**Kick-off: ready-built FPV racing quadcopter with 127 mm (five-inch) propellers**

Our customers are specialist drone dealers. They sell to pilots who race, fly freestyle and film, and who crash often. They want an aircraft that arrives ready to fly and can be repaired at the field. We plan 400 a year. It is a premium product: flying quality and quick repair come before price, but waste doesn't.

**Must do**
- Carry 380 g: a 220 g battery and a 160 g action camera.
- Give total thrust of at least five times the loaded take-off weight. Design the structure for 17 N at each motor.
- Weigh no more than 500 g without propellers, strap and battery.
- Stay within 370 mm wide and 300 mm long with the blades turning.
- Keep the blades out of the pilot's picture: none within 60 degrees of straight ahead, in plan, at any camera tilt.
- Let the pilot set the camera from level to at least 40 degrees up.
- Take 150 N up or down at any motor without a lasting bend.
- Let the damage from a hard knock at one motor be mended at the field in ten minutes, with hand tools and without soldering.
- Hold the control link to 3 km over open ground, and report its position if lost.

**Must fit**
- Battery: six cells, 22.2 V, about 77 x 35 x 48 mm, XT60 plug.
- Propellers: M5 bore, hubs from 4 mm thick.
- Flight boards: M3 holes on a 30.5 mm square.
- Pilot's camera: 19 x 19 x 22 mm, M2 side screws.
- Video transmitter: 33.5 mm square, 10.5 mm high, M2 on a 25.5 mm square.

**Conditions**
Outdoor flying in dry weather, with dust, grass and gravel landings. Dealers will stock spare parts.

Processes, suppliers and the split between made and bought parts are open.

---

**Getting the blades out of the picture**

I put x toward the nose and the origin under the flight boards. At full tilt the lens stands at about x = 73. A blade disc of 63.5 mm radius must stay outside a line 60 degrees off the nose.

A plain X with motors at (±87, ±87) is the obvious layout. From a lens at x = 75 its front discs begin only 36 degrees off the nose. To reach 60 degrees the lens would have to move out to about x = 110, on a long nose that takes every crash. So I turn the front arms further sideways and keep the rear ones close to the diagonal. The motors go to (49.2, ±102.3) and (-88.3, ±101.6). The blades then begin 66 degrees off the nose at 45 degrees of tilt and 67 degrees at level.

Front and rear motors are 137.5 mm apart, which leaves 10.5 mm between the discs. With blades turning the aircraft is 332 mm wide and 265 mm long.

**Arms that bend first and come off alone**

A one-piece frame has the fewest joints, but one bent arm scraps it. I use four separate arms between two lower plates. The front plate lies under the arms and carries the nose. The rear plate lies on top and carries boards and tail. Each arm has two M3 bolts from below into press nuts on the rear plate.

A star-shaped key in the middle locates the roots. Its points have flanks 25 degrees either side of the diagonal. The front arms lie 23.5 degrees off the diagonal and the rear arms 4 degrees, so each can slide out along its own length. A ninth bolt holds key and plates while an arm is out.

Carbon laminate is the usual frame material and is lighter, about 1.6 g/cm³ against 2.8. I choose aluminium 7075-T6 because it bends where laminate splits, takes clinched nuts, and can be pocketed without cutting through fibres. The nuts must be the hardened grade, since this alloy is too hard for plain ones. Solid carbon would bear more at nose and tail; whether mine bear enough is open, and crash tests must show if their rims have to widen.

The arms are 5.5 mm thick, pocketed from below to a 0.8 mm skin with 1.4 mm ribs. The rear arm decides the strength. At its waist, 92 mm from the motor, it is 12.4 mm wide with a section modulus of about 33 mm³. The 17 N load gives 17 x 92 / 33 = 47 MPa. It yields at 503 x 33 / 92 = 180 N. A solid arm would reach 12.4 x 5.5² / 6 x 503 / 92 = 340 N, but I estimate that the rear plate bends at about 205 N. The pockets are meant to keep the damage in the piece that two bolts release. But with a plastic modulus of about 54 mm³ the arm folds fully only at 54 x 503 / 92 = 295 N, so a hard knock can bend the plate too; its hub must be made stronger than that. At 150 N the bolt nearer the motor carries about 150 x 123 / 17.4 = 1,060 N, or 210 MPa in an M3 thread.

The plates are 2.5 mm below and 2 mm on top, also pocketed to 0.8 mm, with full thickness round the bolts and in ribs between them. All the pockets together take out about 28 cm³, or 78 g. Without them the aircraft would pass 500 g.

**Thrust, and the motor that gives it**

At the mass limit, with payload, propellers and strap, the aircraft weighs about 905 g. Five times that is 44 N, or 11 N a motor. The ideal power is T^1.5 / √(2ρA) = 36.5 / 0.174 = 210 W. With a propeller efficiency of 0.6 that becomes 350 W, which at 27,000 rpm is 0.12 N m.

I use a direct-drive outrunner of 1850 rpm/V: twelve teeth, fourteen magnets and a 24 x 6 mm core. It gives 9.55 / 1850 = 5.2 mN m an ampere, so 0.1 N m lasting at 20 A and 0.2 N m peak at 40 A. Unloaded it turns at 1850 x 22.2 = 41,070 rpm. I expect about 14 N from it. The 17 N stays the structural load.

Two 4 x 9 x 4 bearings sit in the base's tube against an inner rib. Upward thrust passes from the shaft's end washer through an O-ring and a brass shim to the lower bearing, and from there to the rib. The O-ring takes up axial play. How far the rotor lifts at full thrust must be tested.

The rotor has two spoked wheels. The lower one centres the steel flux ring and spaces the magnets with a comb. The upper one, the bell, seats the propeller. Over most of the magnets' length the ring keeps 1.3 mm of steel behind them to carry the flux. Each rotor is balanced with putty.

**Boards, current and cables**

The speed controller lies lowest and the flight controller above it, both on silicone grommets. The stack bolts end 0.5 mm under the top plate, so 20 mm is the shortest whole-millimetre standoff that clears them. The video transmitter lies behind.

Each 55 A bridge feeds a 40 A motor. Three wires run along each arm through a taped plug pair, with a coupler between the halves on the longer rear arms, so changing a motor or an arm needs no soldering. The video supply is 12 V and has the flight controller's only five-pole socket, so a 5 V lead's plug doesn't match it there.

The plates are metal, so every antenna stands outside them. The control dipole lies across the nose, the two video antennas lean out at the tail, and the GPS sits behind the rear plate.

**How it is made at 400 a year**

Plates, arms, key and camera cheeks are milled and anodised, with pocket corners rounded for the cutter. Motor base, bell and lower wheel are turned, then milled. The shaft is 42CrMo4, turned, ground and nickel plated. The flux ring is turned from steel tube.

The camera inserts, nose bumper, antenna mount, GPS mount, receiver tray and the action camera's mount are nylon PA12, printed from powder. Their shapes are awkward and 400 of each doesn't pay for moulds. The mounts' collars are drilled to 5.6 mm and grip the corners of hexagon standoffs. Softer polyurethane would damp a crash better; nylon gives firmer collars. The landing skids number 1,600 a year and wear, so they are moulded in PA6. The battery pad is cut from rubber sheet.

I buy the stator cores, magnets, bearings, standoffs, screws, connectors, camera, radio units and antennas.

**Building and mending it**

The key goes between the lower plates, its bolt half a turn slack. The arms slide in and are bolted, followed by standoffs, motors and skids. Then come speed controller, motor plugs, flight controller, transmitter and receiver. Camera and cheeks go in as one group, then bumper, GPS and antennas. Top plate, action camera's mount and pad close it.

To change an arm, the pilot cuts the tapes, parts the motor plug, takes out two bolts, eases the key's bolt and slides the arm out. Four screws move the motor across.

**Check against the brief**

- Payload 380 g: the pad takes the battery, the action camera has a mount of its own ahead of it, and the frame is sized for the load; to be tested in flight. A strap alone could let 160 g fall on someone, so four M3 screws hold the mount through the top plate to the front standoffs and cheeks, and an M5 screw in a lock nut clamps the camera's foot between three fingers. I take the two-fingered foot that is usual on such cameras; another needs an adapter. How the printed fingers stand a crash is to be tested too.
- Thrust: 4 x 14 N against 8.9 N of weight at the mass limit is about 6.3 times; an estimate for short bursts, since even five times needs more than the motor's lasting torque. It also takes 4 x 350 / 22.2 = 63 A before the motors' losses, so the flight controller's 60 A limit ends it after two seconds. With the action camera fitted and the battery slid to the pad's tail, I estimate the balance point 14 mm ahead of the motors' middle. The front pair then carries (68.75 + 14) / 137.5 = 60%, and the aircraft stays level only up to 28 / 0.6 = 47 N, or 5.2 times. On estimates that is too near five to count as shown. To be tested; if it falls short, the pad must reach further back. Whether two seconds suffice must be asked of the buyer.
- 17 N at each motor: met in the arms, at 47 MPa against 503 at yield; the O-ring in the shaft's load path is to be tested.
- Mass: about 458 g by estimate, 12 g of it for the action camera's mount with its screws and nut; to be weighed with all wires in. My first budget was 390 g, and the metal frame is the main reason for the overrun.
- Size: met, 332 x 265 mm against 370 x 300.
- Blades out of the picture: met, 66 degrees at worst against 60.
- Camera tilt: met, 0 to 45 degrees between stops, where 40 is asked.
- 150 N at a motor: the weakest arm holds to 180 N by calculation. The plate's estimated 205 N is a thin margin above that, so the whole joint is to be tested.
- Repair after a knock: no soldering, and the other arms stay on. The ten minutes are to be tested, and need a plate that stays flat.
- 3 km link and position report: to be tested. The battery plug can hang over the GPS and shade it. A tie in the top plate's slots, not in the model yet, must hold it aside.
- Interfaces: met, with 92 mm of pad for the 77 mm battery, an XT60, an M5 shaft threaded to 3.5 mm above the hub's seat, M3 holes at 30.5 mm, M2 at 25.5 mm, and 19 mm between the camera's inserts.
- Dust and dry weather: the bearings have shields but the motor has no other seal; to be tested. Gravel can strike the arm bolts' heads, under 4 mm up; if landing tests damage them, the skids must grow.
- Cost: not costed.

Some electrical margins are thin. Four motors at peak draw 160 A through a 60 A battery plug, which it can bear only in short bursts. A plug held at that current can melt, since its contacts take (160 / 60)² = 7 times their rated heat. So the flight controller is set to let more than 60 A through for two seconds at most, and then holds the current to 60 A; long runs at full thrust are lost. Heating tests on the plug, with bursts in close succession, must confirm the two seconds before release. The motor plugs are rated at the same 40 A peak as the motors. There is no fuse or switch; pulling the battery plug isolates everything.

design.py (build123d, millimetres) builds the pieces and their assembly, and ends with product, the parts list, where each made piece names the folder of its shop programs. Its other words: bodies: what moves as one, the first standing still; joins: how the copies of a body hold; joints: a tree, each at 0 in the pose drawn; holds_by: the pair that keeps a setting, or hand, or load; stops: copies that meet at the end of a range; cables: drawn only; order: each copy with the way it comes from, and how far; show: about six seconds of the product at work; yearly: how many are made in a year; spec: the ratings, loads, sizes and flows of such a product; drives: what moves each axis; tools: tool points with their payload; balances: it walks, flies, swims or balances. Part 1 of 3:

FILE: design.py
"""Five-inch 6S deadcat FPV quadcopter, without propellers, strap and battery. x to the nose, y to the left, origin on the floor under the board stack."""
import math

from build123d import *


# ---------------------------------------------------------------- heights
ROOF_T, PLATE_T = 2, 2.5                    # top plate; the two lower plates, which carry the arms
ARM_T = 5.5
ARM_Z = 8                                   # height of the skids
BELLY_Z = ARM_Z - PLATE_T                   # front lower plate, under the arms
DECK_Z = ARM_Z + ARM_T                      # rear lower plate, on the arms
DECK_TOP = DECK_Z + PLATE_T
POST_SHORT = 20
ROOF_Z = DECK_TOP + POST_SHORT
ROOF_TOP = ROOF_Z + ROOF_T
POST_LONG = ROOF_Z - ARM_Z
PAD_T = 2.5

# ---------------------------------------------------------------- plan, left side; outlines are (x, y, corner radius)
FRONT_MOTOR, FRONT_HEADING = (49.2, 102.3), 68.5
REAR_MOTOR, REAR_HEADING = (-88.3, 101.6), 131
TAIL_POST, MID_POST, FRONT_POST = (-76.3, 16.1), (-29.3, 15.2), (30.5, 12.1)
POST_AF, POST_THREAD = 5, 7
STACK = 30.5                                # standard pattern of flight boards
FRONT_BOLTS = [(18.2, 25), (10.5, 7.5)]
REAR_BOLTS = [(-19, 22.3), (-9.5, 7.5)]
KEY_BOLT = (0, 0)                           # locates the arm key, and holds the plates together while an arm is out
M3_CLEAR, M2_CLEAR, PRESS_NUT_HOLE = 3.2, 2.2, 4.2
M3_TAP_DRILL = 2.5
CHEEK_HOLE = 3.6                            # the cheeks are pushed up to the camera before their screws are tightened
STACK_HOLE, COUNTERSINK, SUNK_HEAD = 3.5, 6.8, 6.72      # the stack bolts' heads lie in the rear plate, clear of the arms

ROOF = [(-67.5, 0, 4), (-80.3, 11.2, 3), (-80.3, 19.8, 5), (-68, 19.4, 4), (-63.5, 15.8, 5), (-37, 15.8, 10), (-30, 19.5, 6), (-21, 19.8, 8), (-14.7, 22.8, 4), (-6, 19.4, 20), (7, 18.7, 30),
        (16.5, 20.6, 6), (28, 17.2, 30), (38, 15.7, 30), (46, 15.7, 10), (51, 17, 6), (71.7, 17, 4.5), (71.7, 8.3, 3), (60.7, 8.3, 7.9)]
PAD = [(-65.6, 0, 3), (-70, 5.3, 3.5), (-67, 10.3, 3), (-67, 15.5, 4), (-35, 15.5, 6), (-30.8, 9.3, 2.2), (-26.3, 9.3, 2.8), (-26.3, 17, 1.5), (-21.5, 19, 6), (-14.7, 22.7, 4), (-6, 19.3, 20), (7, 18.6, 30),
       (16.3, 20.4, 5), (20.5, 18.8, 5), (24.7, 18.2, 4), (25.8, 13.5, 6), (25.8, 9.6, 3), (36.2, 0, 2.5)]
SIDE_WINDOWS = [[(-64.7, 9.3, 1.1), (-58.3, 4.3, 2), (-45.5, 4.3, 3), (-34.8, 9.3, 0.8)],
                [(-22, 10.8, 1.5), (-12.5, 4.2, 3), (0.3, 4.2, 3), (10.8, 12.3, 0.8), (1, 12.3, 30), (-8, 13.1, 15), (-14.7, 16, 1)],
                [(8, 4, 0.8), (27.5, 4, 0.8), (23.2, 8, 4), (21.3, 12.5, 1.5)]]
DIAMOND = [(-41.6, 0, 1.3), (-25, 5.6, 2), (-16.3, 0, 1.3)]
NOSE_WINDOW = [(36.6, 0, 1.5), (49.8, 8.3, 2.5), (54, 5.7, 1.5), (52.6, 0, 12)]
TIE_SLOT, TIE_SLOT_SIZE, TIE_SLOT_ANGLE = (-73.3, 10), (4.4, 1.9), -40

DECK = [(-80.5, 20, 4.2), (-71, 20, 6), (-66, 18, 8), (-37, 18, 22), (-27.5, 22.3, 6), (-22, 29.3, 6), (-13.5, 28.3, 6), (-8, 22.7, 6), (6, 22.7, 8), (14.5, 31.8, 6.5), (25.3, 31, 7), (25, 16, 8), (22, 0, 20)]
DECK_WINDOWS = [[(-59, 0, 2), (-52, 6, 2), (-45, 0, 2)]]
BELLY = [(-19, 0, 10), (-23.5, 14, 6), (-26, 23, 5), (-18.5, 29, 5), (2.7, 17.2, 3), (14.5, 33, 5), (23.5, 31.3, 5), (30, 21, 22), (43, 16, 25), (57, 16, 8), (61, 17.2, 6), (81, 17.2, 3), (83.6, 0, 10)]
BELLY_WINDOWS = [[(27, 0, 2), (38, 6, 2), (53, 0, 2)]]

PLATE_SKIN, PLATE_RIM, PLATE_POCKET_R = 0.8, 1.2, 1.7      # pockets in the undersides bring the plates near the mass of carbon ones
PLATE_RIB, ROOT_RIB, HUB_BAND, POST_WEB = 1.6, 2.4, 7, 10      # widths that keep the full thickness between the pockets
TONGUE_BOSS, WIDE_BOSS, MIDDLE_BOSS, NUT_BOSS, M3_BOSS, M2_BOSS = 15, 13, 9, 8, 7, 5.5      # diameters that keep it round the holes
RAIL, ROOF_RAIL, DECK_RAIL, BELLY_RAIL = 2.5, ROOF[12:17], DECK[:4], BELLY[7:11]      # a wider rim along the edges that carry nose and tail
BELLY_RIBS = (26.5, 52)                     # across the nose, at both ends of its window
ROOF_WEB_END = -21                          # a web runs ahead from the middle standoff to the large window

ARM_HEAD = [(-24, 5, 30), (-15, 8.2, 20), (-8.5, 12.3, 4), (-1.5, 9.6, 10), (7, 10.4, 4), (12, 5.8, 10), (17.8, 3.2, 3.4)]       # from the motor's axis, x outward
FRONT_GUARD = ARM_HEAD[:3] + [(-1.5, 10.2, 10), (7, 11.6, 4), (12.5, 7.8, 10), (17.8, 5, 3.4)]      # the front arm's leading side is fuller
FRONT_SHANK = [(-85, 8.5, 2), (-71, 6.2, 60)]
REAR_SHANK = [(-107, 8, 4), (-92, 6.2, 80)]
ROOT_GAP, KEY_PLAY = 0.2, 0.03              # from a root to the middle line; to the key, which it meets within its bolts' play
KEY_WAIST, KEY_FLANK, KEY_TIP_R, KEY_FILLET = 4.7, 25, 1.8, 2      # a star, whose flanks let each arm slide out along its own length
FRONT_ROOT = ([(8, 17, 3), (ROOT_GAP, 11, 1)], [(19, ROOT_GAP, 1), (24, 8, 5), (25.3, 17, 10)])          # on either side of the key
REAR_ROOT = ([(-22, 12, 5), (-11.6, ROOT_GAP, 1)], [(-ROOT_GAP, 11, 1), (-6.5, 17, 3)])
ARM_BEVEL, ARM_SKIN, ARM_RIB, POCKET_R = 0.5, 0.8, 1.4, 2.2      # pockets in the underside bring the arms near the mass of carbon ones
CHANNEL_ROOT, CHANNEL_NECK = 3.3, 3.8       # half widths of the pockets along the shank
FRONT_BAYS, REAR_BAYS = (-80.5, -52, -24), (-102.5, -76, -50, -24)      # where their ribs stand
NECK_POCKET = [(REAR_BAYS[-1] + ARM_RIB / 2, CHANNEL_NECK, POCKET_R), (-15.5, 6.4, 15), (-8.6, 10.4, POCKET_R)]
HUB_POCKET, TIP_POCKET = (5.4, 16.6), [(8.6, 6.4, POCKET_R), (16.2, 2.5, POCKET_R)]
FRONT_ROOT_POCKET = [(-86.6, -6, POCKET_R), (-86.6, 5.4, POCKET_R), (-99, 5.4, POCKET_R), (-99, -2.2, 3), (-106.7, -2.2, POCKET_R), (-104.6, -8, POCKET_R), (-96.5, -9, 5)]
REAR_ROOT_POCKET = [(-108.6, -5, POCKET_R), (-108.6, 6, POCKET_R), (-119.6, 6.6, POCKET_R), (-119.6, -4.3, POCKET_R)]
MOTOR_PCD, SHAFT_HOLE = 16, 7               # standard 16 mm motor pattern
TIP_HOLE_X, TIP_HOLE_D = 12.5, 4.2
SKID_T, SKID_TAIL, SKID_INSET = 2, -28, 0.3
HEAD_SEAT_D, HEAD_SEAT, HEAD_SEAT_R = 6.5, 0.6, 0.35      # for the motor screws
FOOT = {-SKID_T: [(9, 7, 1), (17.1, 2.7, 2.4)], -ARM_Z: [(9.3, 5.6, 1), (13, 4, 2)]}      # sections by their height
FOOT_CORE = {0: [(10.2, 4.4, 0.8), (15.8, 1.8, 1.2)], 1.6 - ARM_Z: [(10.6, 3.4, 0.5), (12.3, 2.4, 0.8)]}
KEEL_T, KEEL_FROM = 1.4, -12

# ---------------------------------------------------------------- motor, from its mounting face; 12 teeth, 14 poles, 1850 rpm/V
BELL_D = 29.4
RING_BORE, RING_SEAT = 26.8, 27.6           # 1.3 of iron behind the magnets keeps it under 1.7 T; the wider mouth takes the spider
RING_Z, SEAM_Z, RIM_Z, SEAT_Z, SHAFT_TOP = 4.6, 13.5, 15.6, 17.5, 31.5
SEAT_D, WINDOW_D, RIM_CHAMFER = 11, 26, 0.5
RIM_STEP, RIM_STEP_W, RIM_STEP_FROM = 0.5, 6, 11.9      # the rim is lower between the tines of each fork
SPIDER_Z, SPIDER_FLOOR, SPIDER_RIM_Z, SPIDER_TOP, SPIDER_HUB_D = 11.9, 13.5, 14.4, 15.8, 10
SPIGOT_D = RING_SEAT + 0.04                 # the flux ring is pressed and bonded on it, up to the bell's skirt
COMB_Z, COMB_PLAY = 10.7, 0.3               # teeth between the magnets; degrees by which a gap is wider than its magnet
GLUE_GAP = 0.04                             # on diameter
BELL_FORK_WINDOW = [(6.9, 0, 0.8), (14.5, 5, 0)]
BELL_LEAF_WINDOW = [(3.9, 0, 1.5), (7, 4.4, 5), (14, 5.6, 0)]
SPIDER_SPOKE = [(0, 0.8, 0), (8.1, 0.8, 0), (13.6, 5.3, 0), (14.2, 4.35, 0), (8.9, 0, 0)]
WINDOW_FILLET, SPOKES = 0.8, 4
GRIP_LINES, GRIP_DEPTH, SPOKE_GROOVE = (3, 3.7, 4.4), 0.2, 0.35
POLES, AIR_GAP, MAGNET_L, MAGNET_ARC = 14, 0.25, 7, 21
TEETH, STATOR_D, YOKE_D, SHOE_D, TOOTH_W, SLOT_MOUTH = 12, 24, 14, 22.8, 2, 1.5      # the iron of a 2406 core
MAGNET_T = (RING_BORE - GLUE_GAP - STATOR_D) / 2 - AIR_GAP
RING_STEP_Z = COMB_Z - (RING_SEAT - RING_BORE) / 2      # a 45 degree shoulder, clear of the comb's tips
STACK_H, EPOXY, STATOR_Z = 6, 0.15, 5.2     # the epoxy lines the slots and covers both ends
CORE_H, CORE_TOOTH_W = STACK_H + 2 * EPOXY, TOOTH_W + 2 * EPOXY
SLOT_FILLET, CORE_EDGE_R = 0.2, 0.2
BASE_D, BASE_T, TUBE_D, SHOULDER_D, SCALLOP_D, SCALLOP_AT = 21.4, 3.3, 11, 12.4, 10.4, 11.6
BEARING_BORE, BEARING_D, BEARING_W, INNER_RING_D = 4, 9, 4, 5.6      # 684
SHIELD_D, SHIELD_DEPTH = 7.4, 0.3
BEARING_Z, RIB_W, RIB_D = 2.5, 1, 8
BEARING_SEAT_D = BEARING_D - 0.01           # N6, with retaining compound
UPPER_BEARING_Z = BEARING_Z + BEARING_W + RIB_W
TUBE_TOP = UPPER_BEARING_Z + BEARING_W
SHAFT_D, SHAFT_PRESS_D, JOURNAL_D = 5, 5.03, 3.99      # standard M5 propeller shaft
SHAFT_STOP_D, SHAFT_STOP_T = 7.5, 1         # the spider is pressed down to it
SHIM_D, SHIM_T, O_RING_ROOM = 6.5, 0.3, 0.8      # the shim bears on the inner ring alone, and is picked to squeeze the O-ring's 1 mm cord by a fifth
SHAFT_FOOT = BEARING_Z - SHIM_T - O_RING_ROOM
PROP_THREAD, SHAFT_BORE, SHAFT_BORE_DEPTH = 10.5, 2.5, 14      # the nut runs down to a hub of 4 mm
KEEPER_THREAD, KEEPER_DRILL, KEEPER_DRILL_D = 5.5, 7, 2.05      # M2.5
LEAD_IN = 0.3
NUT_H = 7
COIL_FROM, TURN_PITCH, COIL_BUILD = 7.3, 0.74, (0.7, 0.9, 1.1, 1.2, 1.2)
TAIL_X, WIRE_PITCH, WIRE_D, WIRE_Z = -8, 1.9, 1.8, 1.3
SPLICE_D = 1.6                              # each phase end meets its lead inside a shrunk sleeve
ROTOR_ANGLES = (0, -26, 28, -43)            # front left, front right, rear right, rear left

# ---------------------------------------------------------------- motor plugs and tapes, along the arm from the motor's axis
PLUG_W, PLUG_H, PLUG_PITCH = 11.3, 5.2, 3.2
PLUG_FACE, SHROUD, FLANGE, SHEATH, COUPLER, CUP = -55.5, 7.7, 1.5, 6.5, 20.5, 4
SHROUD_WALL, NOSE_PLAY = 0.7, 0.2           # the play is on each side: the three pins centre the nose
RIDGE, RIDGE_L = 0.4, 0.8                   # at both ends of the coupler's waist
TAPE_W, TAPE_T = 8, 0.25
SLEEVE_FROM, SLEEVE_L = -20, 8

# ---------------------------------------------------------------- board stack
BOARD_T, GROMMET_HOLE, GROMMET_D, GROMMET_LIP = 1.6, 4, 6.2, 1.2
LOCK_NUT_H, SPACER_H, SPACER_D = 4, 4, 6.5
ESC_Z = DECK_TOP + LOCK_NUT_H + GROMMET_LIP
SPACER_Z = ESC_Z + BOARD_T + GROMMET_LIP
FC_Z = SPACER_Z + SPACER_H + GROMMET_LIP
ESC = [(-23.5, 7.5, 1), (-21.8, 7.5, 0.6), (-21.8, 17, 2), (-14.5, 22, 1.5), (16.5, 22, 1.5), (21.8, 17, 2)]
PHASE_PADS, PHASE_PAD_Y = [-11.5 + 5 * k for k in range(6)], 20.2
PHASE_BOWS = [(-15.2, 27.2), (-12.2, 28.6), (-8.2, 29.8), (8.2, 27.8), (11.8, 27.6), (15.3, 27.4)]      # where the wires pass the press nuts
BATTERY_PAD = (-20.6, 3.6)
CAP_AT, CAP_D, CAP_L, CAP_PITCH = (-27.6, -12, 20.7), 8, 20, 3.5      # bonded to the board's tail and clear of the plate, so that it moves with its legs
CAP_LEGS, CAP_BENDS, LEG_D, LEG_SLEEVE_D = [(-20, 9), (-20, 11.5)], (9.2, 10.8), 0.6, 1.3      # plus, minus
BOND_W, BOND_T, BOND_L = 3, 2.4, 12
FC = [(-19.5, 19.5, 3.5), (19.5, 19.5, 3.5), (19.5, 11.5, 0.8), (22, 9.5, 1)]
FC_NOTCHES, FC_NOTCH_D = [(-9, -19.5), (10, -19.5)], 4
USB_AT = (0.5, -20.5)
SOCKET_H, SOCKET_L, PLUG_OUT, PLUG_GRIP = 2.95, 4.25, 1.8, 0.04      # JST SH, 1.0 mm pitch
GPS_PORT, VIDEO_PORT, RADIO_PORT, SPARE_PORT, HARNESS_X = (-19, 5), (-19, -5), (21.5, 4.6), (21.5, -4.6), 21.3      # the middle of each mouth
FC_HARNESS_X = 14.6                         # set back, so that the two eight-pole sockets can't meet when the grommets give
VTX_X, VTX_SIZE, VTX_H, VTX_HOLES = -52, 33.5, 10.5, 25.5      # standard 25.5 mm M2 pattern
VTX_BOARD_Z, VTX_BOARD_T, VTX_RIB = 3.4, 1, 1
VTX_AERIAL, VTX_CAMERA, VTX_COAX_Z = (-12.5, 6), (12.5, -8.8), 5.6      # coaxial sockets
COAX_PIN, COAX_GRIP, COAX_SLIT = 1.4, 0.01, 0.25      # the slit sleeve springs in its socket
COAX_D, COAX_L, COAX_CRIMP = 2.3, 4.5, 3      # the coaxial plugs stand out of the case, where fingers reach them
TRAY_X, TRAY_SIZE, TRAY_FLOOR, TRAY_RIM = 45, (22, 25), 1.2, 1.1
COLLAR_D, COLLAR_BORE = 8.4, 5.6            # drilled; the standoff's six edges bite into it
ADAPTER_SIZE, ADAPTER_T = (19.2, 22.2), 1
ADAPTER_Z = ARM_Z + TRAY_FLOOR
ADAPTER_PORT, RECEIVER_PINS, HEADER_H = (-8.8, 5.5), (2.2, 8), 3.5      # on the adapter board
RECEIVER_COAX, RECEIVER_COAX_D = (3, -13.5), 2      # standard U.FL socket, from the middle of the pins
RECEIVER_PAD_Y, RECEIVER_PAD = -12.3, (10, 7.5)     # it holds the receiver's free end, and bears the antenna plug

# ---------------------------------------------------------------- camera and nose; side outlines are (x, z, corner radius)
CAMERA_W, CAMERA_BACK, CAMERA_FRONT, LENS_FRONT, LENS_D = 19, -7.7, 3.8, 14.3, 14      # standard 19 mm micro camera
CAMERA_COAX_Z, CAMERA_COAX_DEPTH = 4, 3.2   # socket in its back
PIVOT, SCREW_PITCH, TILT, TILT_RANGE = (60.7, 25.5), 6.3, 25, (0, 45)
CHEEK_IN, CHEEK_OUT, CHEEK_BULGE, CHEEK_BEVEL = 11, 15.6, 16.8, 1.9
BULGE_Z = (12.6, 31.6)
CHEEK_BROW, CHEEK_CHIN = (70.3, ROOF_Z), (79.7, 22.5)
CHEEK = [(51, ROOF_Z, 0), (51, 31.6, 2), (50, 30, 2), (50, 25, 4), (61, ARM_Z, 0), (CHEEK_CHIN[0], ARM_Z, 0), (*CHEEK_CHIN, 0), (*CHEEK_BROW, 0)]
CHEEK_WINDOW = [(54, 29.3, 1.6), (54, 26.3, 3), (58.8, 16.9, 3), (76, 16.9, 1.6), (76, 22, 3), (70.5, 29.3, 3)]
CHEEK_Y = (CHEEK_IN + CHEEK_OUT) / 2
CHEEK_TOP_SCREW, CHEEK_FOOT_SCREWS = 67.5, (66, 76.3)
CHEEK_THREAD, CHEEK_DRILL = 6.3, 7.1
INSERT_FACE, INSERT_HOLE, INSERT_PLAY = 15, 2.4, 0.25
INSERT_SEAT = 1.2                           # a 45 degree seat round the window: pushing the cheeks together takes up the print's scatter
SLOT_END, UPPER_SLOT, UPPER_SLOT_W, BLIND_SLOT = [(66.9, 21.4), (68.5, 22.2)], [(57.9, 24.6), (60.2, 26.4), (64.2, 26.1)], 1.8, 1.5
BUMPER_T, BUMPER_PLAY = 2.5, 0.3
AERIAL_AT, AERIAL_HUB_D, NECK_ANGLE, NECK_L, NECK_T = (93, 5.5), 4.6, 33, 10.5, 2.8
CLIP_Y, CLIP_W, CLIP_D, CLIP_FLOOR = 9.2, 3.8, 7.8, 2.2
CLIP_BORE, CLIP_MOUTH = 4.2, 3.4            # both squeeze the antenna's soft hub
BUMPER_FRONT = 86
BUMPER = [(72.3, 14.6, 3), (78, 17.5, 4), (81.5, 17.5, 3), (86.6, CLIP_Y + CLIP_W / 2, 4), (90.5, CLIP_Y + CLIP_W / 2, 0), (90.5, CLIP_Y - CLIP_W / 2, 0), (BUMPER_FRONT, CLIP_Y - CLIP_W / 2, 2.5)]
FORK_L, FORK_W, FORK_TOP, FORK_SLOT = 1.9, 5.2, 10.6, 2.8      # it pinches the antenna's neck, which can then neither turn nor slide
NOSE_SKID, NOSE_SKID_W = [(73, BELLY_Z - BUMPER_T), (75.5, 0.4), (BUMPER_FRONT - 0.5, 0.4), (BUMPER_FRONT, BELLY_Z - BUMPER_T)], 12      # it lands before the clips, to 11 degrees nose down

# ---------------------------------------------------------------- action camera's mount, from the top plate's upper face
MOUNT_T, MOUNT = 3, [(37, 0, 3), (26.4, 9.8, 1.5), (26.4, 15.7, 2.5), *ROOF[14:]]      # clear of the battery pad, and open over the pilot's camera like the top plate
FINGER_AT, FINGER_D, FINGER_ENDS = (48, 12), 15, (-7.5, 11)      # the screw's axis in (x, z); the outer faces in y
FINGER_GAP, FINGER_PITCH = 3.2, 6.1         # for the usual foot with two 3 mm fingers
M5_CLEAR, M5_POCKET, M5_NUT_SEAT = 5.3, 8.2, 7

# ---------------------------------------------------------------- tail
MAST_MOUTH, MAST_SPLAY, MAST_RISE = (-90.8, 9.9, 38.4), 29, 40.5
MAST_D, MAST_SOCKET, MAST_SOCKET_D, MAST_OUT, MAST_CAP_D, MAST_CAP_L = 3.2, 10, 7.2, 33.5, 14, 13.5
MAST_BORE, MAST_GRIP, MAST_RELIEF, MAST_STOP, MAST_SLIT = 3.1, 4, 3.7, 2.6, (0.8, 6.5)      # the socket's drilled mouth is slit underneath, and springs
MAST_COLLAR_H, GPS_COLLAR_H = 9, 5
GPS_AT, GPS_SLOPE = (-104.9, 20.6), 30      # the middle of the patch's face
GPS_SIZE, GPS_H, PATCH, PATCH_T, GPS_TRAY, GPS_TRAY_TOP, GPS_TRAY_FLOOR = 18, 11.5, 15, 4, (23, 22), -5.2, 1.7
XT60_TAB_D = 4.4
XT60_AT, XT60_RISE, XT60_YAW, XT60_ROLL, XT60_PITCH, XT60_SHEATH, LEAD_D = (-105.8, -3.1, 52.5), 38, 7, 20, 7.2, 8.5, 4.2      # standard XT60: 3.5 mm pins, 7.2 apart

UP = (Align.CENTER, Align.CENTER, Align.MIN)
DOWN = (Align.CENTER, Align.CENTER, Align.MAX)
AHEAD = (Align.MIN, Align.CENTER, Align.CENTER)
BEHIND = (Align.MAX, Align.CENTER, Align.CENTER)
OVER, BACK = Rot(180, 0, 0), Rot(0, 0, 180)


# ================================================================ sketch helpers
def outline(corners):
    """A closed outline through (x, y, radius) corners, each rounded by its own radius."""
    ends = []
    for before, here, after in zip(corners[-1:] + corners[:-1], corners, corners[1:] + corners[:1]):
        p, r = Vector(here[:2]), here[2]
        a, b = (Vector(before[:2]) - p).normalized(), (Vector(after[:2]) - p).normalized()
        half = math.radians(a.get_angle(b)) / 2
        ends.append((p + a * (r / math.tan(half)), p + (a + b).normalized() * (r / math.sin(half) - r), p + b * (r / math.tan(half))) if r else (p, p, p))
    edges = []
    for (start, middle, end), following in zip(ends, ends[1:] + ends[:1]):
        if (end - start).length > 1e-6:
            edges.append(Edge.make_three_point_arc(start, middle, end))
        edges.append(Edge.make_line(end, following[0]))
    face = Face(Wire(edges))
    return face if face.normal_at().Z > 0 else -face


def flipped(corners):
    return [(x, -y, *rest) for x, y, *rest in corners]


def whole(half):
    """The full outline from its left half."""
    return outline(half + [c for c in flipped(half)[::-1] if c[1]])


def pairs(*points):
    return [*points, *flipped(points)]


def from_below(points, z):
    return [Pos(x, y, z) * OVER for x, y in points]


def from_above(points, z):
    return [Pos(x, y, z) for x, y in points]


def polar(r, degrees):
    return r * math.cos(math.radians(degrees)), r * math.sin(math.radians(degrees))


def turned(profile):
    """Revolves an (r, z) profile about z, in the part that is being built."""
    with BuildSketch(Plane.XZ) as section:
        Polygon(*profile, align=None)
    return revolve(section.sketch, Axis.Z)


def across(x):
    """The sketch plane across x: its own x is the piece's y, its own y the piece's z."""
    return Plane.YZ.offset(x)


def beside(y):
    """The sketch plane at y: its own x is the piece's x, its own y the piece's z; it faces -y."""
    return Plane.XZ.offset(-y)


def vee(depth, z, offset=0, reach=9):
    """A 90 degree groove along x, its root at depth under z."""
    root = z - depth
    return Solid.extrude(Face(Wire.make_polygon([(-reach, offset, root), (-reach, offset + 1, root + 1), (-reach, offset - 1, root + 1)])), (2 * reach, 0, 0))


MOTOR_HOLES = [polar(MOTOR_PCD / 2, 45 + 90 * k) for k in range(4)]
STACK_HOLES = pairs((STACK / 2, STACK / 2), (-STACK / 2, STACK / 2))
ARM_BOLTS = [*pairs(*FRONT_BOLTS, *REAR_BOLTS), KEY_BOLT]
VTX_SCREWS = pairs((VTX_X - VTX_HOLES / 2, VTX_HOLES / 2), (VTX_X + VTX_HOLES / 2, VTX_HOLES / 2))
ROOF_SCREWS = pairs(TAIL_POST, MID_POST)
MOUNT_SCREWS = pairs(FRONT_POST, (CHEEK_TOP_SCREW, CHEEK_Y))      # they hold the top plate and the action camera's mount
CHEEK_SCREWS = [pairs((x, CHEEK_Y)) for x in CHEEK_FOOT_SCREWS]


# ================================================================ frame
def plate_pockets(plan, bosses, ribs):
    """The pockets of a plate, round in every corner. They leave a rim along each edge of the plan, and on both sides the bosses (diameter, centres) and ribs (width, points)."""
    with BuildSketch() as pockets:
        for wire in plan.wires():
            inner = not wire.is_same(plan.outer_wire())
            add(Face(wire.offset_2d((PLATE_RIM + PLATE_POCKET_R) * (1 if inner else -1))), mode=Mode.SUBTRACT if inner else Mode.ADD)
        for d, *centres in bosses:
            with Locations(*set(pairs(*centres))):
                Circle(d / 2 + PLATE_POCKET_R, mode=Mode.SUBTRACT)
        for width, *points in ribs:
            for line in (points, flipped(points)):
                for a, b in zip(line, line[1:]):
                    SlotCenterPoint((Vector(a) + Vector(b)) / 2, b, width + 2 * PLATE_POCKET_R, mode=Mode.SUBTRACT)
        offset([face for face in pockets.faces() if face.area > PLATE_POCKET_R ** 2], PLATE_POCKET_R)
    return pockets.sketch


def to_middle(*points):
    """A rib's points, and on from the last straight across the plate."""
    return *points, (points[-1][0], 0)


def rail(corners):
    """A rib that is centred on a stretch of a plate's edge."""
    return 2 * RAIL, *[corner[:2] for corner in corners]


HUB_RIBS = [(ROOT_RIB, *FRONT_BOLTS), (ROOT_RIB, *REAR_BOLTS), (HUB_BAND, *to_middle(FRONT_BOLTS[1])), (HUB_BAND, *to_middle(REAR_BOLTS[1])), (PLATE_RIB, FRONT_BOLTS[1], REAR_BOLTS[1])]


def make_top_plate():
    with BuildPart() as plate:
        with BuildSketch() as plan:
            add(whole(ROOF))
            for window in SIDE_WINDOWS:
                add([outline(window), outline(flipped(window))], mode=Mode.SUBTRACT)
            add([whole(DIAMOND), whole(NOSE_WINDOW)], mode=Mode.SUBTRACT)
            for side in (1, -1):
                with Locations((TIE_SLOT[0], side * TIE_SLOT[1])):
                    SlotOverall(*TIE_SLOT_SIZE, rotation=side * TIE_SLOT_ANGLE, mode=Mode.SUBTRACT)
        extrude(amount=ROOF_T)
        bosses = [(M3_BOSS, TAIL_POST, FRONT_POST, (CHEEK_TOP_SCREW, CHEEK_Y)), (MIDDLE_BOSS, MID_POST)]
        ribs = [rail(ROOF_RAIL), (HUB_BAND, MID_POST, (ROOF_WEB_END, MID_POST[1])), (PLATE_RIB, *to_middle(FRONT_POST))]
        extrude(plate_pockets(plan.face(), bosses, ribs), amount=ROOF_T - PLATE_SKIN, mode=Mode.SUBTRACT)
        with Locations(*pairs(TAIL_POST, MID_POST, FRONT_POST)):
            Hole(M3_CLEAR / 2)
        with Locations(*pairs((CHEEK_TOP_SCREW, CHEEK_Y))):
            Hole(CHEEK_HOLE / 2)
    return plate.part


def make_battery_pad():
    with BuildPart() as pad:
        with BuildSketch():
            add(whole(PAD))
            for window in SIDE_WINDOWS:
                add([outline(window), outline(flipped(window))], mode=Mode.SUBTRACT)
            add(whole(DIAMOND), mode=Mode.SUBTRACT)
        extrude(amount=PAD_T)
    return pad.part


def make_rear_plate():
    with BuildPart() as plate:
        with BuildSketch():
            add(whole(DECK))
            add([whole(window) for window in DECK_WINDOWS], mode=Mode.SUBTRACT)
        extrude(amount=PLATE_T)
        bosses = [(TONGUE_BOSS, FRONT_BOLTS[0], REAR_BOLTS[0], KEY_BOLT), (NUT_BOSS, FRONT_BOLTS[1], REAR_BOLTS[1]), (MIDDLE_BOSS, *STACK_HOLES), (M3_BOSS, TAIL_POST), (M2_BOSS, *VTX_SCREWS)]
        ribs = [*HUB_RIBS, rail(DECK_RAIL), (POST_WEB, REAR_BOLTS[0], MID_POST), *[(PLATE_RIB, *to_middle(at)) for at in (MID_POST, *VTX_SCREWS[:2])]]
        extrude(plate_pockets(whole(DECK), bosses, ribs), amount=PLATE_T - PLATE_SKIN, mode=Mode.SUBTRACT)
        with Locations(*pairs(TAIL_POST, MID_POST)):
            Hole(M3_CLEAR / 2)
        with Locations(*from_below(STACK_HOLES, 0)):
            CounterSinkHole(STACK_HOLE / 2, COUNTERSINK / 2, counter_sink_angle=90)
        with Locations(*ARM_BOLTS):
            Hole(PRESS_NUT_HOLE / 2)
        with Locations(*VTX_SCREWS):
            Hole(M2_CLEAR / 2)
    return plate.part


def make_front_plate():
    with BuildPart() as plate:
        with BuildSketch():
            add(whole(BELLY))
            add([whole(window) for window in BELLY_WINDOWS], mode=Mode.SUBTRACT)
        extrude(amount=PLATE_T)
        bosses = [(TONGUE_BOSS, FRONT_BOLTS[0], KEY_BOLT), (WIDE_BOSS, REAR_BOLTS[0]), (MIDDLE_BOSS, FRONT_POST), (M3_BOSS, *CHEEK_SCREWS[0], *CHEEK_SCREWS[1])]
        ribs = [*HUB_RIBS, rail(BELLY_RAIL), (HUB_BAND, FRONT_BOLTS[0], FRONT_POST), *[(PLATE_RIB, *to_middle((x, CHEEK_Y))) for x in (*BELLY_RIBS, CHEEK_FOOT_SCREWS[1])]]
        extrude(plate_pockets(whole(BELLY), bosses, ribs), amount=PLATE_T - PLATE_SKIN, mode=Mode.SUBTRACT)
        with Locations(*ARM_BOLTS, *pairs(FRONT_POST)):
            Hole(M3_CLEAR / 2)
        with Locations(*CHEEK_SCREWS[0], *CHEEK_SCREWS[1]):
            Hole(CHEEK_HOLE / 2)
    return plate.part


def on_arm(motor, heading, points):
    """Points of the airframe's plan, as seen from an arm: origin at its motor, x outward."""
    c, s = polar(1, heading)
    return [((x - motor[0]) * c + (y - motor[1]) * s, (y - motor[1]) * c - (x - motor[0]) * s, *rest) for x, y, *rest in points]


def key_point(play=0, gap=0):
    """One point of the key, between +x and +y: its tip and its two feet, play outside the key's own outline and gap from the axes."""
    slope = math.tan(math.radians(45 - KEY_FLANK))
    waist = KEY_WAIST + play / math.cos(math.radians(45 - KEY_FLANK))
    foot, tip = waist + gap * slope, waist / (1 - slope)
    return (gap, foot), (tip, tip), (foot, gap)


def key_notch(forward):
    """The corners of the notch in which an arm's root takes one point of the key."""
    corners = [(*at, r) for at, r in zip(key_point(KEY_PLAY, ROOT_GAP), (0.8, KEY_TIP_R - 0.1, 0.8))]
    return corners if forward else [(-x, y, r) for x, y, r in corners[::-1]]


def arm_pockets(bays, root):
    def corner(x):
        return x, CHANNEL_ROOT + (CHANNEL_NECK - CHANNEL_ROOT) * (x - bays[0]) / (bays[-1] - bays[0]), POCKET_R
    with BuildSketch() as pockets:
        add([whole([corner(start + ARM_RIB / 2), corner(end - ARM_RIB / 2)]) for start, end in zip(bays, bays[1:])])
        add([outline(root), whole(NECK_POCKET), whole(TIP_POCKET)])
        RectangleRounded(*HUB_POCKET, POCKET_R)
    return pockets.sketch


def arm(side, motor, heading, shank, root, bolts, leading, pockets, tip_hole):
    """Its origin lies on its underside, under the motor."""
    with BuildPart() as part:
        with BuildSketch():
            add(outline((shank + ARM_HEAD)[::-1] + on_arm(motor, heading, root[0] + key_notch(motor[0] > 0) + root[1]) + flipped(shank + leading)))
        extrude(amount=ARM_T)
        chamfer(part.edges().group_by(Axis.Z)[-1], ARM_BEVEL)
        extrude(pockets, amount=ARM_T - ARM_SKIN, mode=Mode.SUBTRACT)
        with Locations(*MOTOR_HOLES, *on_arm(motor, heading, bolts)):
            Hole(M3_CLEAR / 2)
        if tip_hole:
            with Locations((TIP_HOLE_X, 0)):
                Hole(TIP_HOLE_D / 2)
        Hole(SHAFT_HOLE / 2)
        if side < 0:
            mirror(about=Plane.XZ, mode=Mode.REPLACE)
    return part.part


def make_front_arm(side=1):
    return arm(side, FRONT_MOTOR, FRONT_HEADING, FRONT_SHANK, FRONT_ROOT, FRONT_BOLTS, FRONT_GUARD, arm_pockets(FRONT_BAYS, FRONT_ROOT_POCKET), tip_hole=False)


def make_rear_arm(side=1):
    return arm(side, REAR_MOTOR, REAR_HEADING, REAR_SHANK, REAR_ROOT, REAR_BOLTS, ARM_HEAD, arm_pockets(REAR_BAYS, REAR_ROOT_POCKET), tip_hole=True)


def make_right_front_arm():
    return make_front_arm(-1)


def make_right_rear_arm():
    return make_rear_arm(-1)


def make_arm_key():
    tip = key_point()[1][0]
    with BuildPart() as key:
        with BuildSketch():
            add(whole([(-KEY_WAIST, 0, KEY_FILLET), (-tip, tip, KEY_TIP_R), (0, KEY_WAIST, KEY_FILLET), (tip, tip, KEY_TIP_R), (KEY_WAIST, 0, KEY_FILLET)]))
        extrude(amount=ARM_T)
        Hole(M3_CLEAR / 2)
    return key.part


def skid_loft(sections):
    return Solid.make_loft([(Pos(0, 0, z) * whole(half)).outer_wire() for z, half in sections.items()], ruled=True)


def make_skid():
    """Its origin lies on the arm's underside, under the motor."""
    rim = [(SKID_TAIL, ARM_HEAD[0][1] - SKID_INSET, 0.5)] + [(x - SKID_INSET * (x > 15), y - SKID_INSET, min(r, 20) - SKID_INSET) for x, y, r in ARM_HEAD]
    heel = FOOT_CORE[0][0][0] - 0.5
    with BuildPart() as skid:
        with BuildSketch():
            add(whole(rim))
        extrude(amount=-SKID_T)
        add(skid_loft(FOOT))
        for z, start, thickness in ((-SKID_T, KEEL_FROM, KEEL_T), (0.4 - ARM_Z, heel - 2, KEEL_T - 0.4)):      # a keel, on which it slides into a landing
            with BuildSketch(Plane.XY.offset(z)):
                with Locations(((start + heel) / 2, 0)):
                    Rectangle(heel - start, thickness)
        loft()
        add(skid_loft(FOOT_CORE), mode=Mode.SUBTRACT)
        with Locations(*MOTOR_HOLES):
            Cylinder(M3_CLEAR / 2 + 0.1, SKID_T, align=DOWN, mode=Mode.SUBTRACT)
        with Locations(*from_above(MOTOR_HOLES, -SKID_T)):
            Cylinder(HEAD_SEAT_D / 2, HEAD_SEAT, align=UP, mode=Mode.SUBTRACT)
        fillet([e for e in skid.edges().filter_by(GeomType.CIRCLE) if abs(e.radius - HEAD_SEAT_D / 2) < 0.01 and e.center().Z > 0.1 - SKID_T], HEAD_SEAT_R)
    return skid.part


def standoff(length):
    with BuildPart() as post:
        with BuildSketch():
            RegularPolygon(POST_AF / 2, 6, major_radius=False)
        extrude(amount=length)
        with BuildSketch(Plane.XZ):
            Polygon((0, 0), (POST_AF / 2 - 0.1, 0), (POST_AF / 2 + 0.5, 0.6), (POST_AF / 2 + 0.5, length - 0.6), (POST_AF / 2 - 0.1, length), (0, length), align=None)
        revolve(axis=Axis.Z, mode=Mode.INTERSECT)
        for end in (Location((0, 0, length)), Location((0, 0, 0), (180, 0, 0))):
            with Locations(end):
                Cylinder(1.5, POST_THREAD, align=DOWN, mode=Mode.SUBTRACT)
    return post.part


def make_short_standoff():
    return standoff(POST_SHORT)


def make_long_standoff():
    return standoff(POST_LONG)


def make_stack_spacer():
    with BuildPart() as spacer:
        with BuildSketch():
            Circle(SPACER_D / 2)
            with PolarLocations(SPACER_D / 2, 20):      # knurl
                Rectangle(0.4, 0.4, rotation=45, mode=Mode.SUBTRACT)
        extrude(amount=SPACER_H)
        Hole(M3_CLEAR / 2)
    return spacer.part


# ================================================================ motor
def make_motor_base():
    with BuildPart() as base:
        seat, tube = BEARING_SEAT_D / 2, (TUBE_D - GLUE_GAP) / 2
        turned([(seat + LEAD_IN, 0), (BASE_D / 2, 0), (BASE_D / 2, BASE_T), (SHOULDER_D / 2, BASE_T), (SHOULDER_D / 2, STATOR_Z), (tube, STATOR_Z), (tube, TUBE_TOP - 0.2), (tube - 0.2, TUBE_TOP),
                (seat + LEAD_IN, TUBE_TOP), (seat, TUBE_TOP - LEAD_IN), (seat, UPPER_BEARING_Z), (RIB_D / 2, UPPER_BEARING_Z), (RIB_D / 2, UPPER_BEARING_Z - RIB_W), (seat, UPPER_BEARING_Z - RIB_W), (seat, LEAD_IN)])
        with PolarLocations(SCALLOP_AT, 4):
            Cylinder(SCALLOP_D / 2, BASE_T, align=UP, mode=Mode.SUBTRACT)
        with Locations(*MOTOR_HOLES):
            Cylinder(1.5, BASE_T, align=UP, mode=Mode.SUBTRACT)
    return base.part


def stator_slot():
    """One winding slot inside its epoxy, with its mouth, on the x axis; it runs on past the shoes."""
    apex = CORE_TOOTH_W / 2 / math.sin(math.pi / TEETH)
    with BuildSketch() as slot:
        Circle(SHOE_D / 2 - EPOXY)
        Circle(YOKE_D / 2 + EPOXY, mode=Mode.SUBTRACT)
        add(outline([(apex, 0, 0)] + [(x + apex, y, 0) for x, y in pairs(polar(STATOR_D, 180 / TEETH))]), mode=Mode.INTERSECT)
        fillet(slot.vertices(), SLOT_FILLET)
        with Locations((STATOR_D / 2, 0)):
            Rectangle(2.4, SLOT_MOUTH - 2 * EPOXY)
    return slot.sketch


def make_stator_core():
    """Thirty interlocked sheets; the epoxy is fused over the whole stack, and rounds the edges that the wire is pulled over."""
    slot = stator_slot()
    with BuildPart() as core:
        with BuildSketch(Plane.XY.offset(STATOR_Z)):
            Circle(STATOR_D / 2)
            Circle(TUBE_D / 2, mode=Mode.SUBTRACT)
            with PolarLocations(0, TEETH, 180 / TEETH):
                add(slot, mode=Mode.SUBTRACT)
        extrude(amount=CORE_H)
        ends = core.edges().group_by(Axis.Z)[0] + core.edges().group_by(Axis.Z)[-1]
        fillet([e for e in ends if YOKE_D / 2 < math.hypot((e @ 0.5).X, (e @ 0.5).Y) < SHOE_D / 2], CORE_EDGE_R)
    return core.part


def make_winding():
    """Twelve coils, the crossovers under them and the three sleeved phase ends."""
    with BuildPart() as coil:
        for k, build in enumerate(COIL_BUILD):
            for start, length, size in ((0, TURN_PITCH, build - 0.25), (0.1, TURN_PITCH - 0.2, build)):
                with BuildSketch(across(COIL_FROM + k * TURN_PITCH + start)):
                    with Locations((0, STATOR_Z + CORE_H / 2)):
                        RectangleRounded(CORE_TOOTH_W + 2 * size, CORE_H + 2 * size, size + CORE_EDGE_R)
                        RectangleRounded(CORE_TOOTH_W, CORE_H, CORE_EDGE_R, mode=Mode.SUBTRACT)
                extrude(amount=length)
    with BuildPart() as winding:
        with BuildSketch(Plane.XY.offset(STATOR_Z - 1.1)):
            Circle(0.6 - TAIL_X + 0.3)
            Circle(SHOULDER_D / 2 + 0.4, mode=Mode.SUBTRACT)
        extrude(amount=0.55)
        with PolarLocations(0, TEETH):
            add(coil.part)
        with Locations(*[(TAIL_X, k * WIRE_PITCH, WIRE_Z - 0.5) for k in (-1, 0, 1)]):
            Cylinder(SPLICE_D / 2, STATOR_Z - WIRE_Z - 0.5, align=UP)
    return winding.part


def make_flux_ring():
    with BuildPart() as ring:
        inner, seat, outer = RING_BORE / 2, RING_SEAT / 2, BELL_D / 2
        turned([(inner, RING_Z), (outer - 0.2, RING_Z), (outer, RING_Z + 0.2), (outer, SEAM_Z - 0.2), (outer - 0.2, SEAM_Z),
                (seat + 0.2, SEAM_Z), (seat, SEAM_Z - 0.2), (seat, COMB_Z), (inner, RING_STEP_Z)])
    return ring.part


def make_magnet():
    with BuildPart() as magnet:
        with BuildSketch(Plane.XZ):
            with Locations(((RING_BORE - GLUE_GAP) / 2, SPIDER_Z)):
                Rectangle(MAGNET_T, MAGNET_L, align=(Align.MAX, Align.MAX))
        revolve(axis=Axis.Z, revolution_arc=MAGNET_ARC)
    return magnet.part


def make_balancing_putty():
    with BuildPart() as putty:
        with BuildSketch(Plane.XZ):
            with Locations((WINDOW_D / 2, SPIDER_FLOOR)):
                Rectangle(0.7, 1.2, align=(Align.MAX, Align.MAX))
        revolve(axis=Axis.Z, revolution_arc=10)
    return putty.part


def bell_windows():
    with BuildSketch() as windows:
        for shape, start in ((BELL_FORK_WINDOW, 0), (BELL_LEAF_WINDOW, 180 / SPOKES)):
            with PolarLocations(0, SPOKES, start):
                add(whole(shape))
        Circle(WINDOW_D / 2, mode=Mode.INTERSECT)
        fillet([v for v in windows.vertices() if math.hypot(v.X, v.Y) > WINDOW_D / 2 - 0.01], WINDOW_FILLET)
    return windows.sketch


def make_bell():
    bore, skirt, outer = SHAFT_D / 2, (SPIGOT_D + GLUE_GAP) / 2, BELL_D / 2
    windows = bell_windows()
    with BuildPart() as bell:
        turned([(bore, SPIDER_TOP + LEAD_IN), (bore + LEAD_IN, SPIDER_TOP), (SEAT_D / 2, SPIDER_TOP), (WINDOW_D / 2, SPIDER_RIM_Z), (skirt, SPIDER_RIM_Z), (skirt, SEAM_Z),
                (outer - 0.2, SEAM_Z), (outer, SEAM_Z + 0.2), (outer, RIM_Z - RIM_CHAMFER), (outer - RIM_CHAMFER, RIM_Z), (SEAT_D / 2, SEAT_Z), (bore, SEAT_Z)])
        extrude(windows, amount=SEAT_Z, mode=Mode.SUBTRACT)
        with Locations((0, 0, RIM_Z - RIM_STEP)), PolarLocations(RIM_STEP_FROM, SPOKES):
            Box(outer, RIM_STEP_W, SEAT_Z, align=(Align.MIN, Align.CENTER, Align.MIN), mode=Mode.SUBTRACT)
        with PolarLocations(0, SPOKES, 180 / SPOKES):      # grooves that grip the propeller
            add([vee(GRIP_DEPTH, SEAT_Z, line, 6.5) for line in GRIP_LINES], mode=Mode.SUBTRACT)
        with PolarLocations(0, 2, 0, 180):
            add(vee(SPOKE_GROOVE, SEAT_Z), mode=Mode.SUBTRACT)
    return bell.part


def spider_windows():
    with BuildSketch() as windows:
        Circle(WINDOW_D / 2)
        Circle(SPIDER_HUB_D / 2, mode=Mode.SUBTRACT)
        with PolarLocations(0, SPOKES, 180 / SPOKES):
            add(whole(SPIDER_SPOKE), mode=Mode.SUBTRACT)
        fillet(windows.vertices(), WINDOW_FILLET)
    return windows.sketch


def make_spider():
    """The inner spoked wheel: it centres flux ring and bell on the shaft, and its comb spaces and stops the magnets."""
    bore, outer = SHAFT_D / 2, SPIGOT_D / 2
    windows = spider_windows()
    with BuildPart() as spider:
        turned([(bore, SPIDER_FLOOR + LEAD_IN), (bore + LEAD_IN, SPIDER_FLOOR), (WINDOW_D / 2, SPIDER_FLOOR), (WINDOW_D / 2, COMB_Z), (outer - LEAD_IN, COMB_Z), (outer, COMB_Z + LEAD_IN),
                (outer, SPIDER_RIM_Z - LEAD_IN), (outer - LEAD_IN, SPIDER_RIM_Z), (WINDOW_D / 2, SPIDER_RIM_Z), (SEAT_D / 2, SPIDER_TOP), (bore, SPIDER_TOP)])
        with BuildSketch(Plane.XY.offset(COMB_Z)):
            with PolarLocations(0, POLES):
                Polygon((0, 0), polar(BELL_D, -COMB_PLAY / 2), polar(BELL_D, MAGNET_ARC + COMB_PLAY / 2), align=None)
            Circle(STATOR_D / 2, mode=Mode.SUBTRACT)
        extrude(amount=SPIDER_Z - COMB_Z, mode=Mode.SUBTRACT)
        extrude(windows, amount=SEAT_Z, mode=Mode.SUBTRACT)
        with PolarLocations(0, 2, 180 / SPOKES, 180):
            add(vee(SPOKE_GROOVE, SPIDER_TOP), mode=Mode.SUBTRACT)
    return spider.part

def make_shaft():
    journal, seat, stud = JOURNAL_D / 2, SHAFT_PRESS_D / 2, SHAFT_D / 2
    with BuildPart() as shaft:
        turned([(0, SHAFT_FOOT), (journal - 0.2, SHAFT_FOOT), (journal, SHAFT_FOOT + 0.2), (journal, TUBE_TOP), (INNER_RING_D / 2, TUBE_TOP), (INNER_RING_D / 2, SPIDER_FLOOR - SHAFT_STOP_T),
                (SHAFT_STOP_D / 2, SPIDER_FLOOR - SHAFT_STOP_T), (SHAFT_STOP_D / 2, SPIDER_FLOOR), (seat, SPIDER_FLOOR), (seat, SEAT_Z), (stud, SEAT_Z + LEAD_IN), (stud, SHAFT_TOP - 0.5), (stud - 0.5, SHAFT_TOP), (0, SHAFT_TOP)])
        with Locations((0, 0, SHAFT_TOP)):
            Cylinder(SHAFT_BORE / 2, SHAFT_BORE_DEPTH, align=DOWN, mode=Mode.SUBTRACT)
        with Locations((0, 0, SHAFT_FOOT)):
            Cylinder(1.25, KEEPER_THREAD, align=UP, mode=Mode.SUBTRACT)
            Cylinder(KEEPER_DRILL_D / 2, KEEPER_DRILL, align=UP, mode=Mode.SUBTRACT)
    return shaft.part


def make_propeller_nut():
    with BuildPart() as nut:
        with BuildSketch(Plane.XY.offset(0.8)):
            RegularPolygon(4, 6, major_radius=False)
        extrude(amount=4.6)
        with BuildSketch(Plane.XZ):
            Polygon((0, 0), (5, 0), (5, 4.6), (4, 5.4), (0, 5.4), align=None)
        revolve(axis=Axis.Z, mode=Mode.INTERSECT)
        turned([(0, 0), (5.7, 0), (5.7, 1), (3.9, 2), (3.9, NUT_H - 0.5), (3.4, NUT_H), (3, NUT_H), (3, NUT_H - 0.4), (0, NUT_H - 0.4)])
        Hole(SHAFT_D / 2)
    return nut.part


# ================================================================ motor leads
def plug_section(x, length, less=0, mode=Mode.ADD):
    with BuildSketch(across(x)) as section:
        RectangleRounded(PLUG_W - 2 * less, PLUG_H - 2 * less, 1.8 - less)
    return extrude(section.sketch, amount=length, mode=mode)


def plug_pins(x, length, d, mode=Mode.ADD):
    with BuildSketch(across(x)) as pins:
        with GridLocations(PLUG_PITCH, 1, 3, 1):
            Circle(d / 2)
    return extrude(pins.sketch, amount=length, mode=mode)


def plug_shroud(x):
    """The open end with three pins, from x on."""
    plug_section(x, SHROUD)
    plug_section(x, SHROUD - SHROUD_WALL, SHROUD_WALL, Mode.SUBTRACT)
    plug_pins(x + 1, SHROUD - 1, 2)


def plug_nose(x):
    plug_section(x, SHROUD - SHROUD_WALL - NOSE_PLAY, SHROUD_WALL + NOSE_PLAY)
    plug_pins(x, SHROUD, 2, Mode.SUBTRACT)


def make_motor_plug():
    """Its origin is the mouth; the motor lies toward +x."""
    with BuildPart() as plug:
        plug_shroud(0)
        plug_section(SHROUD, FLANGE, 0.35)
        plug_section(SHROUD + FLANGE, 2, 0.7)
        plug_pins(SHROUD + FLANGE, CUP, 2.2)
    return plug.part


def make_motor_socket():
    with BuildPart() as socket:
        plug_nose(0)
        plug_section(-FLANGE, FLANGE, 0.35)
        plug_section(-FLANGE - 2, 2, 0.7)
        plug_pins(-FLANGE - CUP, CUP, 2.2)
    return socket.part


def make_motor_coupler():
    """Lengthens the leads on the longer rear arms."""
    with BuildPart() as coupler:
        plug_shroud(0)
        plug_section(SHROUD, FLANGE, 0.35)
        for start, end in ((0, 0.5), (0.5, 0)):
            x = SHROUD + FLANGE + (COUPLER - SHROUD - FLANGE) * start
            for at, less in ((x, start), (x + (COUPLER - SHROUD - FLANGE) / 2, end)):
                with BuildSketch(across(at)):
                    RectangleRounded(PLUG_W - 2 * less, PLUG_H - 2 * less, 1.8 - less)
            loft()
        for x in (SHROUD + FLANGE, COUPLER - RIDGE_L):
            with BuildSketch(across(x)):
                with Locations((0, RIDGE / 2)):
                    RectangleRounded(PLUG_W + 2 * RIDGE, PLUG_H + RIDGE, 2)
            extrude(amount=RIDGE_L)
        plug_nose(COUPLER)
    return coupler.part


def make_plug_sheath():
    with BuildPart() as sheath:
        plug_section(0, SHEATH)
        plug_section(0, SHEATH, 0.7, Mode.SUBTRACT)
        for x in (2, 3.2, 4.4):             # chevrons for the thumb
            with BuildSketch(Plane.XY.offset(PLUG_H / 2 - 0.2)):
                Polygon((x - 0.6, 3), (x + 0.4, 0), (x - 0.6, -3), (x - 0.1, -3), (x + 0.9, 0), (x - 0.1, 3), align=None)
            extrude(amount=0.2, mode=Mode.SUBTRACT)
    return sheath.part


def half_width(shank, x):
    """An arm's half width on its straight taper."""
    (x0, w0, _), (x1, w1, _) = shank[-1], ARM_HEAD[0]
    return w0 + (w1 - w0) * (x - x0) / (x1 - x0)


def tape(stations):
    """A band round an arm and its three wires. Each station: x, the arm's half width, the wires' pitch and their height over the arm."""
    with BuildPart() as band:
        for grow, mode in ((TAPE_T, Mode.ADD), (0, Mode.SUBTRACT)):
            for x, half, pitch, height in stations:
                with BuildSketch(across(x)):
                    side = [(half + grow, -ARM_T - grow), (half + grow, 0.1 + grow), (pitch + WIRE_D / 2 + grow, height + WIRE_D / 2 + 0.1 + grow)]
                    Polygon(*side, *[(-y, z) for y, z in side[::-1]], align=None)
            loft(mode=mode)
    return band.part


OUTER_TAPE = PLUG_FACE + SHROUD + FLANGE + SHEATH + 0.2
FRONT_TAPE = PLUG_FACE - FLANGE - SHEATH - 0.2
REAR_TAPE = FRONT_TAPE - COUPLER


def make_outer_tape():
    return tape([(x, half_width(FRONT_SHANK, x) + 0.02, pitch, height) for x, pitch, height in ((OUTER_TAPE, PLUG_PITCH, PLUG_H / 2), (OUTER_TAPE + TAPE_W, 2.3, 1.9))])


def make_front_tape():
    return tape([(x, half_width(FRONT_SHANK, x) + more, PLUG_PITCH, PLUG_H / 2 + rise) for x, more, rise in ((FRONT_TAPE - TAPE_W, 0.22, 0.3), (FRONT_TAPE, 0.02, 0))])


def make_rear_tape():
    return tape([(x, half_width(REAR_SHANK, x) + more, PLUG_PITCH, PLUG_H / 2 + rise) for x, more, rise in ((REAR_TAPE - TAPE_W, 0.22, 0.3), (REAR_TAPE, 0.02, 0))])


def make_lead_sleeve():
    with BuildPart() as sleeve:
        with BuildSketch(across(SLEEVE_FROM)):
            with Locations((0, WIRE_Z)):
                RectangleRounded(2 * (WIRE_PITCH + WIRE_Z) + 0.4, 2 * WIRE_Z, 1)
                RectangleRounded(2 * WIRE_PITCH + WIRE_D + 0.3, WIRE_D + 0.2, 0.7, mode=Mode.SUBTRACT)
        extrude(amount=SLEEVE_L)
    return sleeve.part


# ================================================================ boards and what stands on them
def make_speed_controller():
    with BuildPart() as board:
        with BuildSketch():
            add(whole(ESC))
        extrude(amount=BOARD_T)
        with Locations(*STACK_HOLES):
            Hole(GROMMET_HOLE / 2)
        with Locations(*CAP_LEGS):
            Hole(0.45)
    return board.part


def make_flight_controller():
    with BuildPart() as board:
        with BuildSketch():
            add(whole(FC))
            with Locations(*FC_NOTCHES):
                Circle(FC_NOTCH_D / 2, mode=Mode.SUBTRACT)
        extrude(amount=BOARD_T)
        with Locations(*STACK_HOLES):
            Hole(GROMMET_HOLE / 2)
    return board.part


def make_receiver_adapter():
    with BuildPart() as board:
        with BuildSketch():
            RectangleRounded(*ADAPTER_SIZE, 1.5)
        extrude(amount=ADAPTER_T)
    return board.part


def make_grommet():
    with BuildPart() as grommet:
        lip, waist = GROMMET_D / 2, GROMMET_HOLE / 2
        turned([(1.5, -GROMMET_LIP), (lip - 0.4, -GROMMET_LIP), (lip, 0.4 - GROMMET_LIP), (lip, 0), (waist, 0), (waist, BOARD_T), (lip, BOARD_T), (lip, BOARD_T + GROMMET_LIP - 0.4), (lip - 0.4, BOARD_T + GROMMET_LIP), (1.5, BOARD_T + GROMMET_LIP)])
    return grommet.part


def signal_socket(poles):
    """JST SH, side entry. Its origin lies on the board under the middle of the mouth, which faces +x; the pocket's high place is its key."""
    with BuildPart() as socket:
        Box(SOCKET_L, poles + 2, SOCKET_H, align=(Align.MAX, Align.CENTER, Align.MIN))
        with Locations((0, 0, 1.7)):
            Box(3.2, poles + 0.6, 1.7, align=BEHIND, mode=Mode.SUBTRACT)
    return socket.part


def signal_plug(poles):
    with BuildPart() as plug:
        with Locations((0, 0, 1.7)):
            Box(3.1, poles + 0.6 + PLUG_GRIP, 1.7, align=BEHIND)
        with Locations((0, 0, 1.55)):
            Box(PLUG_OUT, poles + 2, 2.7, align=AHEAD)
    return plug.part


def make_socket_4():
    return signal_socket(4)


def make_socket_5():
    return signal_socket(5)


def make_socket_6():
    return signal_socket(6)


def make_socket_8():
    return signal_socket(8)


def make_plug_4():
    return signal_plug(4)


def make_plug_5():
    return signal_plug(5)


def make_plug_6():
    return signal_plug(6)


def make_plug_8():
    return signal_plug(8)


def make_usb_socket():
    """USB-C: shell 8.94 x 3.26, tongue 6.7 x 0.7."""
    with BuildPart() as socket:
        with BuildSketch(across(0)):
            with Locations((0, 1.63)):
                RectangleRounded(8.94, 3.26, 1.5)
        extrude(amount=-7.35)
        with BuildSketch(across(0)):
            with Locations((0, 1.63)):
                RectangleRounded(8.34, 2.56, 1.2)
        extrude(amount=-6.2, mode=Mode.SUBTRACT)
        with Locations((-1.5, 0, 1.63)):
            Box(5, 6.7, 0.7, align=BEHIND)
    return socket.part


def make_capacitor():
    x, y, z = CAP_AT
    with BuildPart() as cap:
        with BuildSketch(beside(y)):
            with Locations((x, z)):
                Circle(CAP_D / 2)
        extrude(amount=-CAP_L)
        fillet(cap.edges().filter_by(GeomType.CIRCLE), 0.6)
        for hole, bend, root in zip(CAP_LEGS, CAP_BENDS, (x + CAP_PITCH / 2, x - CAP_PITCH / 2)):
            with BuildLine() as leg:
                FilletPolyline((root, y + CAP_L - 1, z), (root, bend, z), (*hole, ESC_Z - 1.9), (*hole, ESC_Z), radius=0.9)
            with BuildSketch(Plane(leg.line @ 0, z_dir=leg.line % 0)):
                Circle(LEG_SLEEVE_D / 2)
            sweep(path=leg.line)
        with Locations(*from_above(CAP_LEGS, ESC_Z)):
            Cylinder(LEG_D / 2, BOARD_T + 0.5, align=UP)
    return cap.part


def make_capacitor_bond():
    x, _, z = CAP_AT
    with BuildPart() as bead:
        with BuildSketch(beside(BOND_L / 2)):
            with Locations((ESC[0][0], ESC_Z)):
                Rectangle(BOND_W, BOND_T, align=(Align.CENTER, Align.MAX))
            with Locations((x, z)):
                Circle(CAP_D / 2, mode=Mode.SUBTRACT)
        extrude(amount=BOND_L)
    return bead.part


def header(grow=0):
    """The plan of the receiver's socket, with its key."""
    with BuildSketch() as plan:
        Rectangle(8 + 2 * grow, 2 + 2 * grow)
        with Locations((0, -1.2)):
            Rectangle(1 + 2 * grow, 1 + 2 * grow)
    return plan.sketch


def make_receiver_socket():
    plan = header()
    with BuildPart() as socket:
        extrude(plan, amount=HEADER_H)
        with Locations((0, 0, HEADER_H)), GridLocations(2, 1, 4, 1):
            Box(0.5, 0.5 - PLUG_GRIP, 3, align=DOWN, mode=Mode.SUBTRACT)
    return socket.part
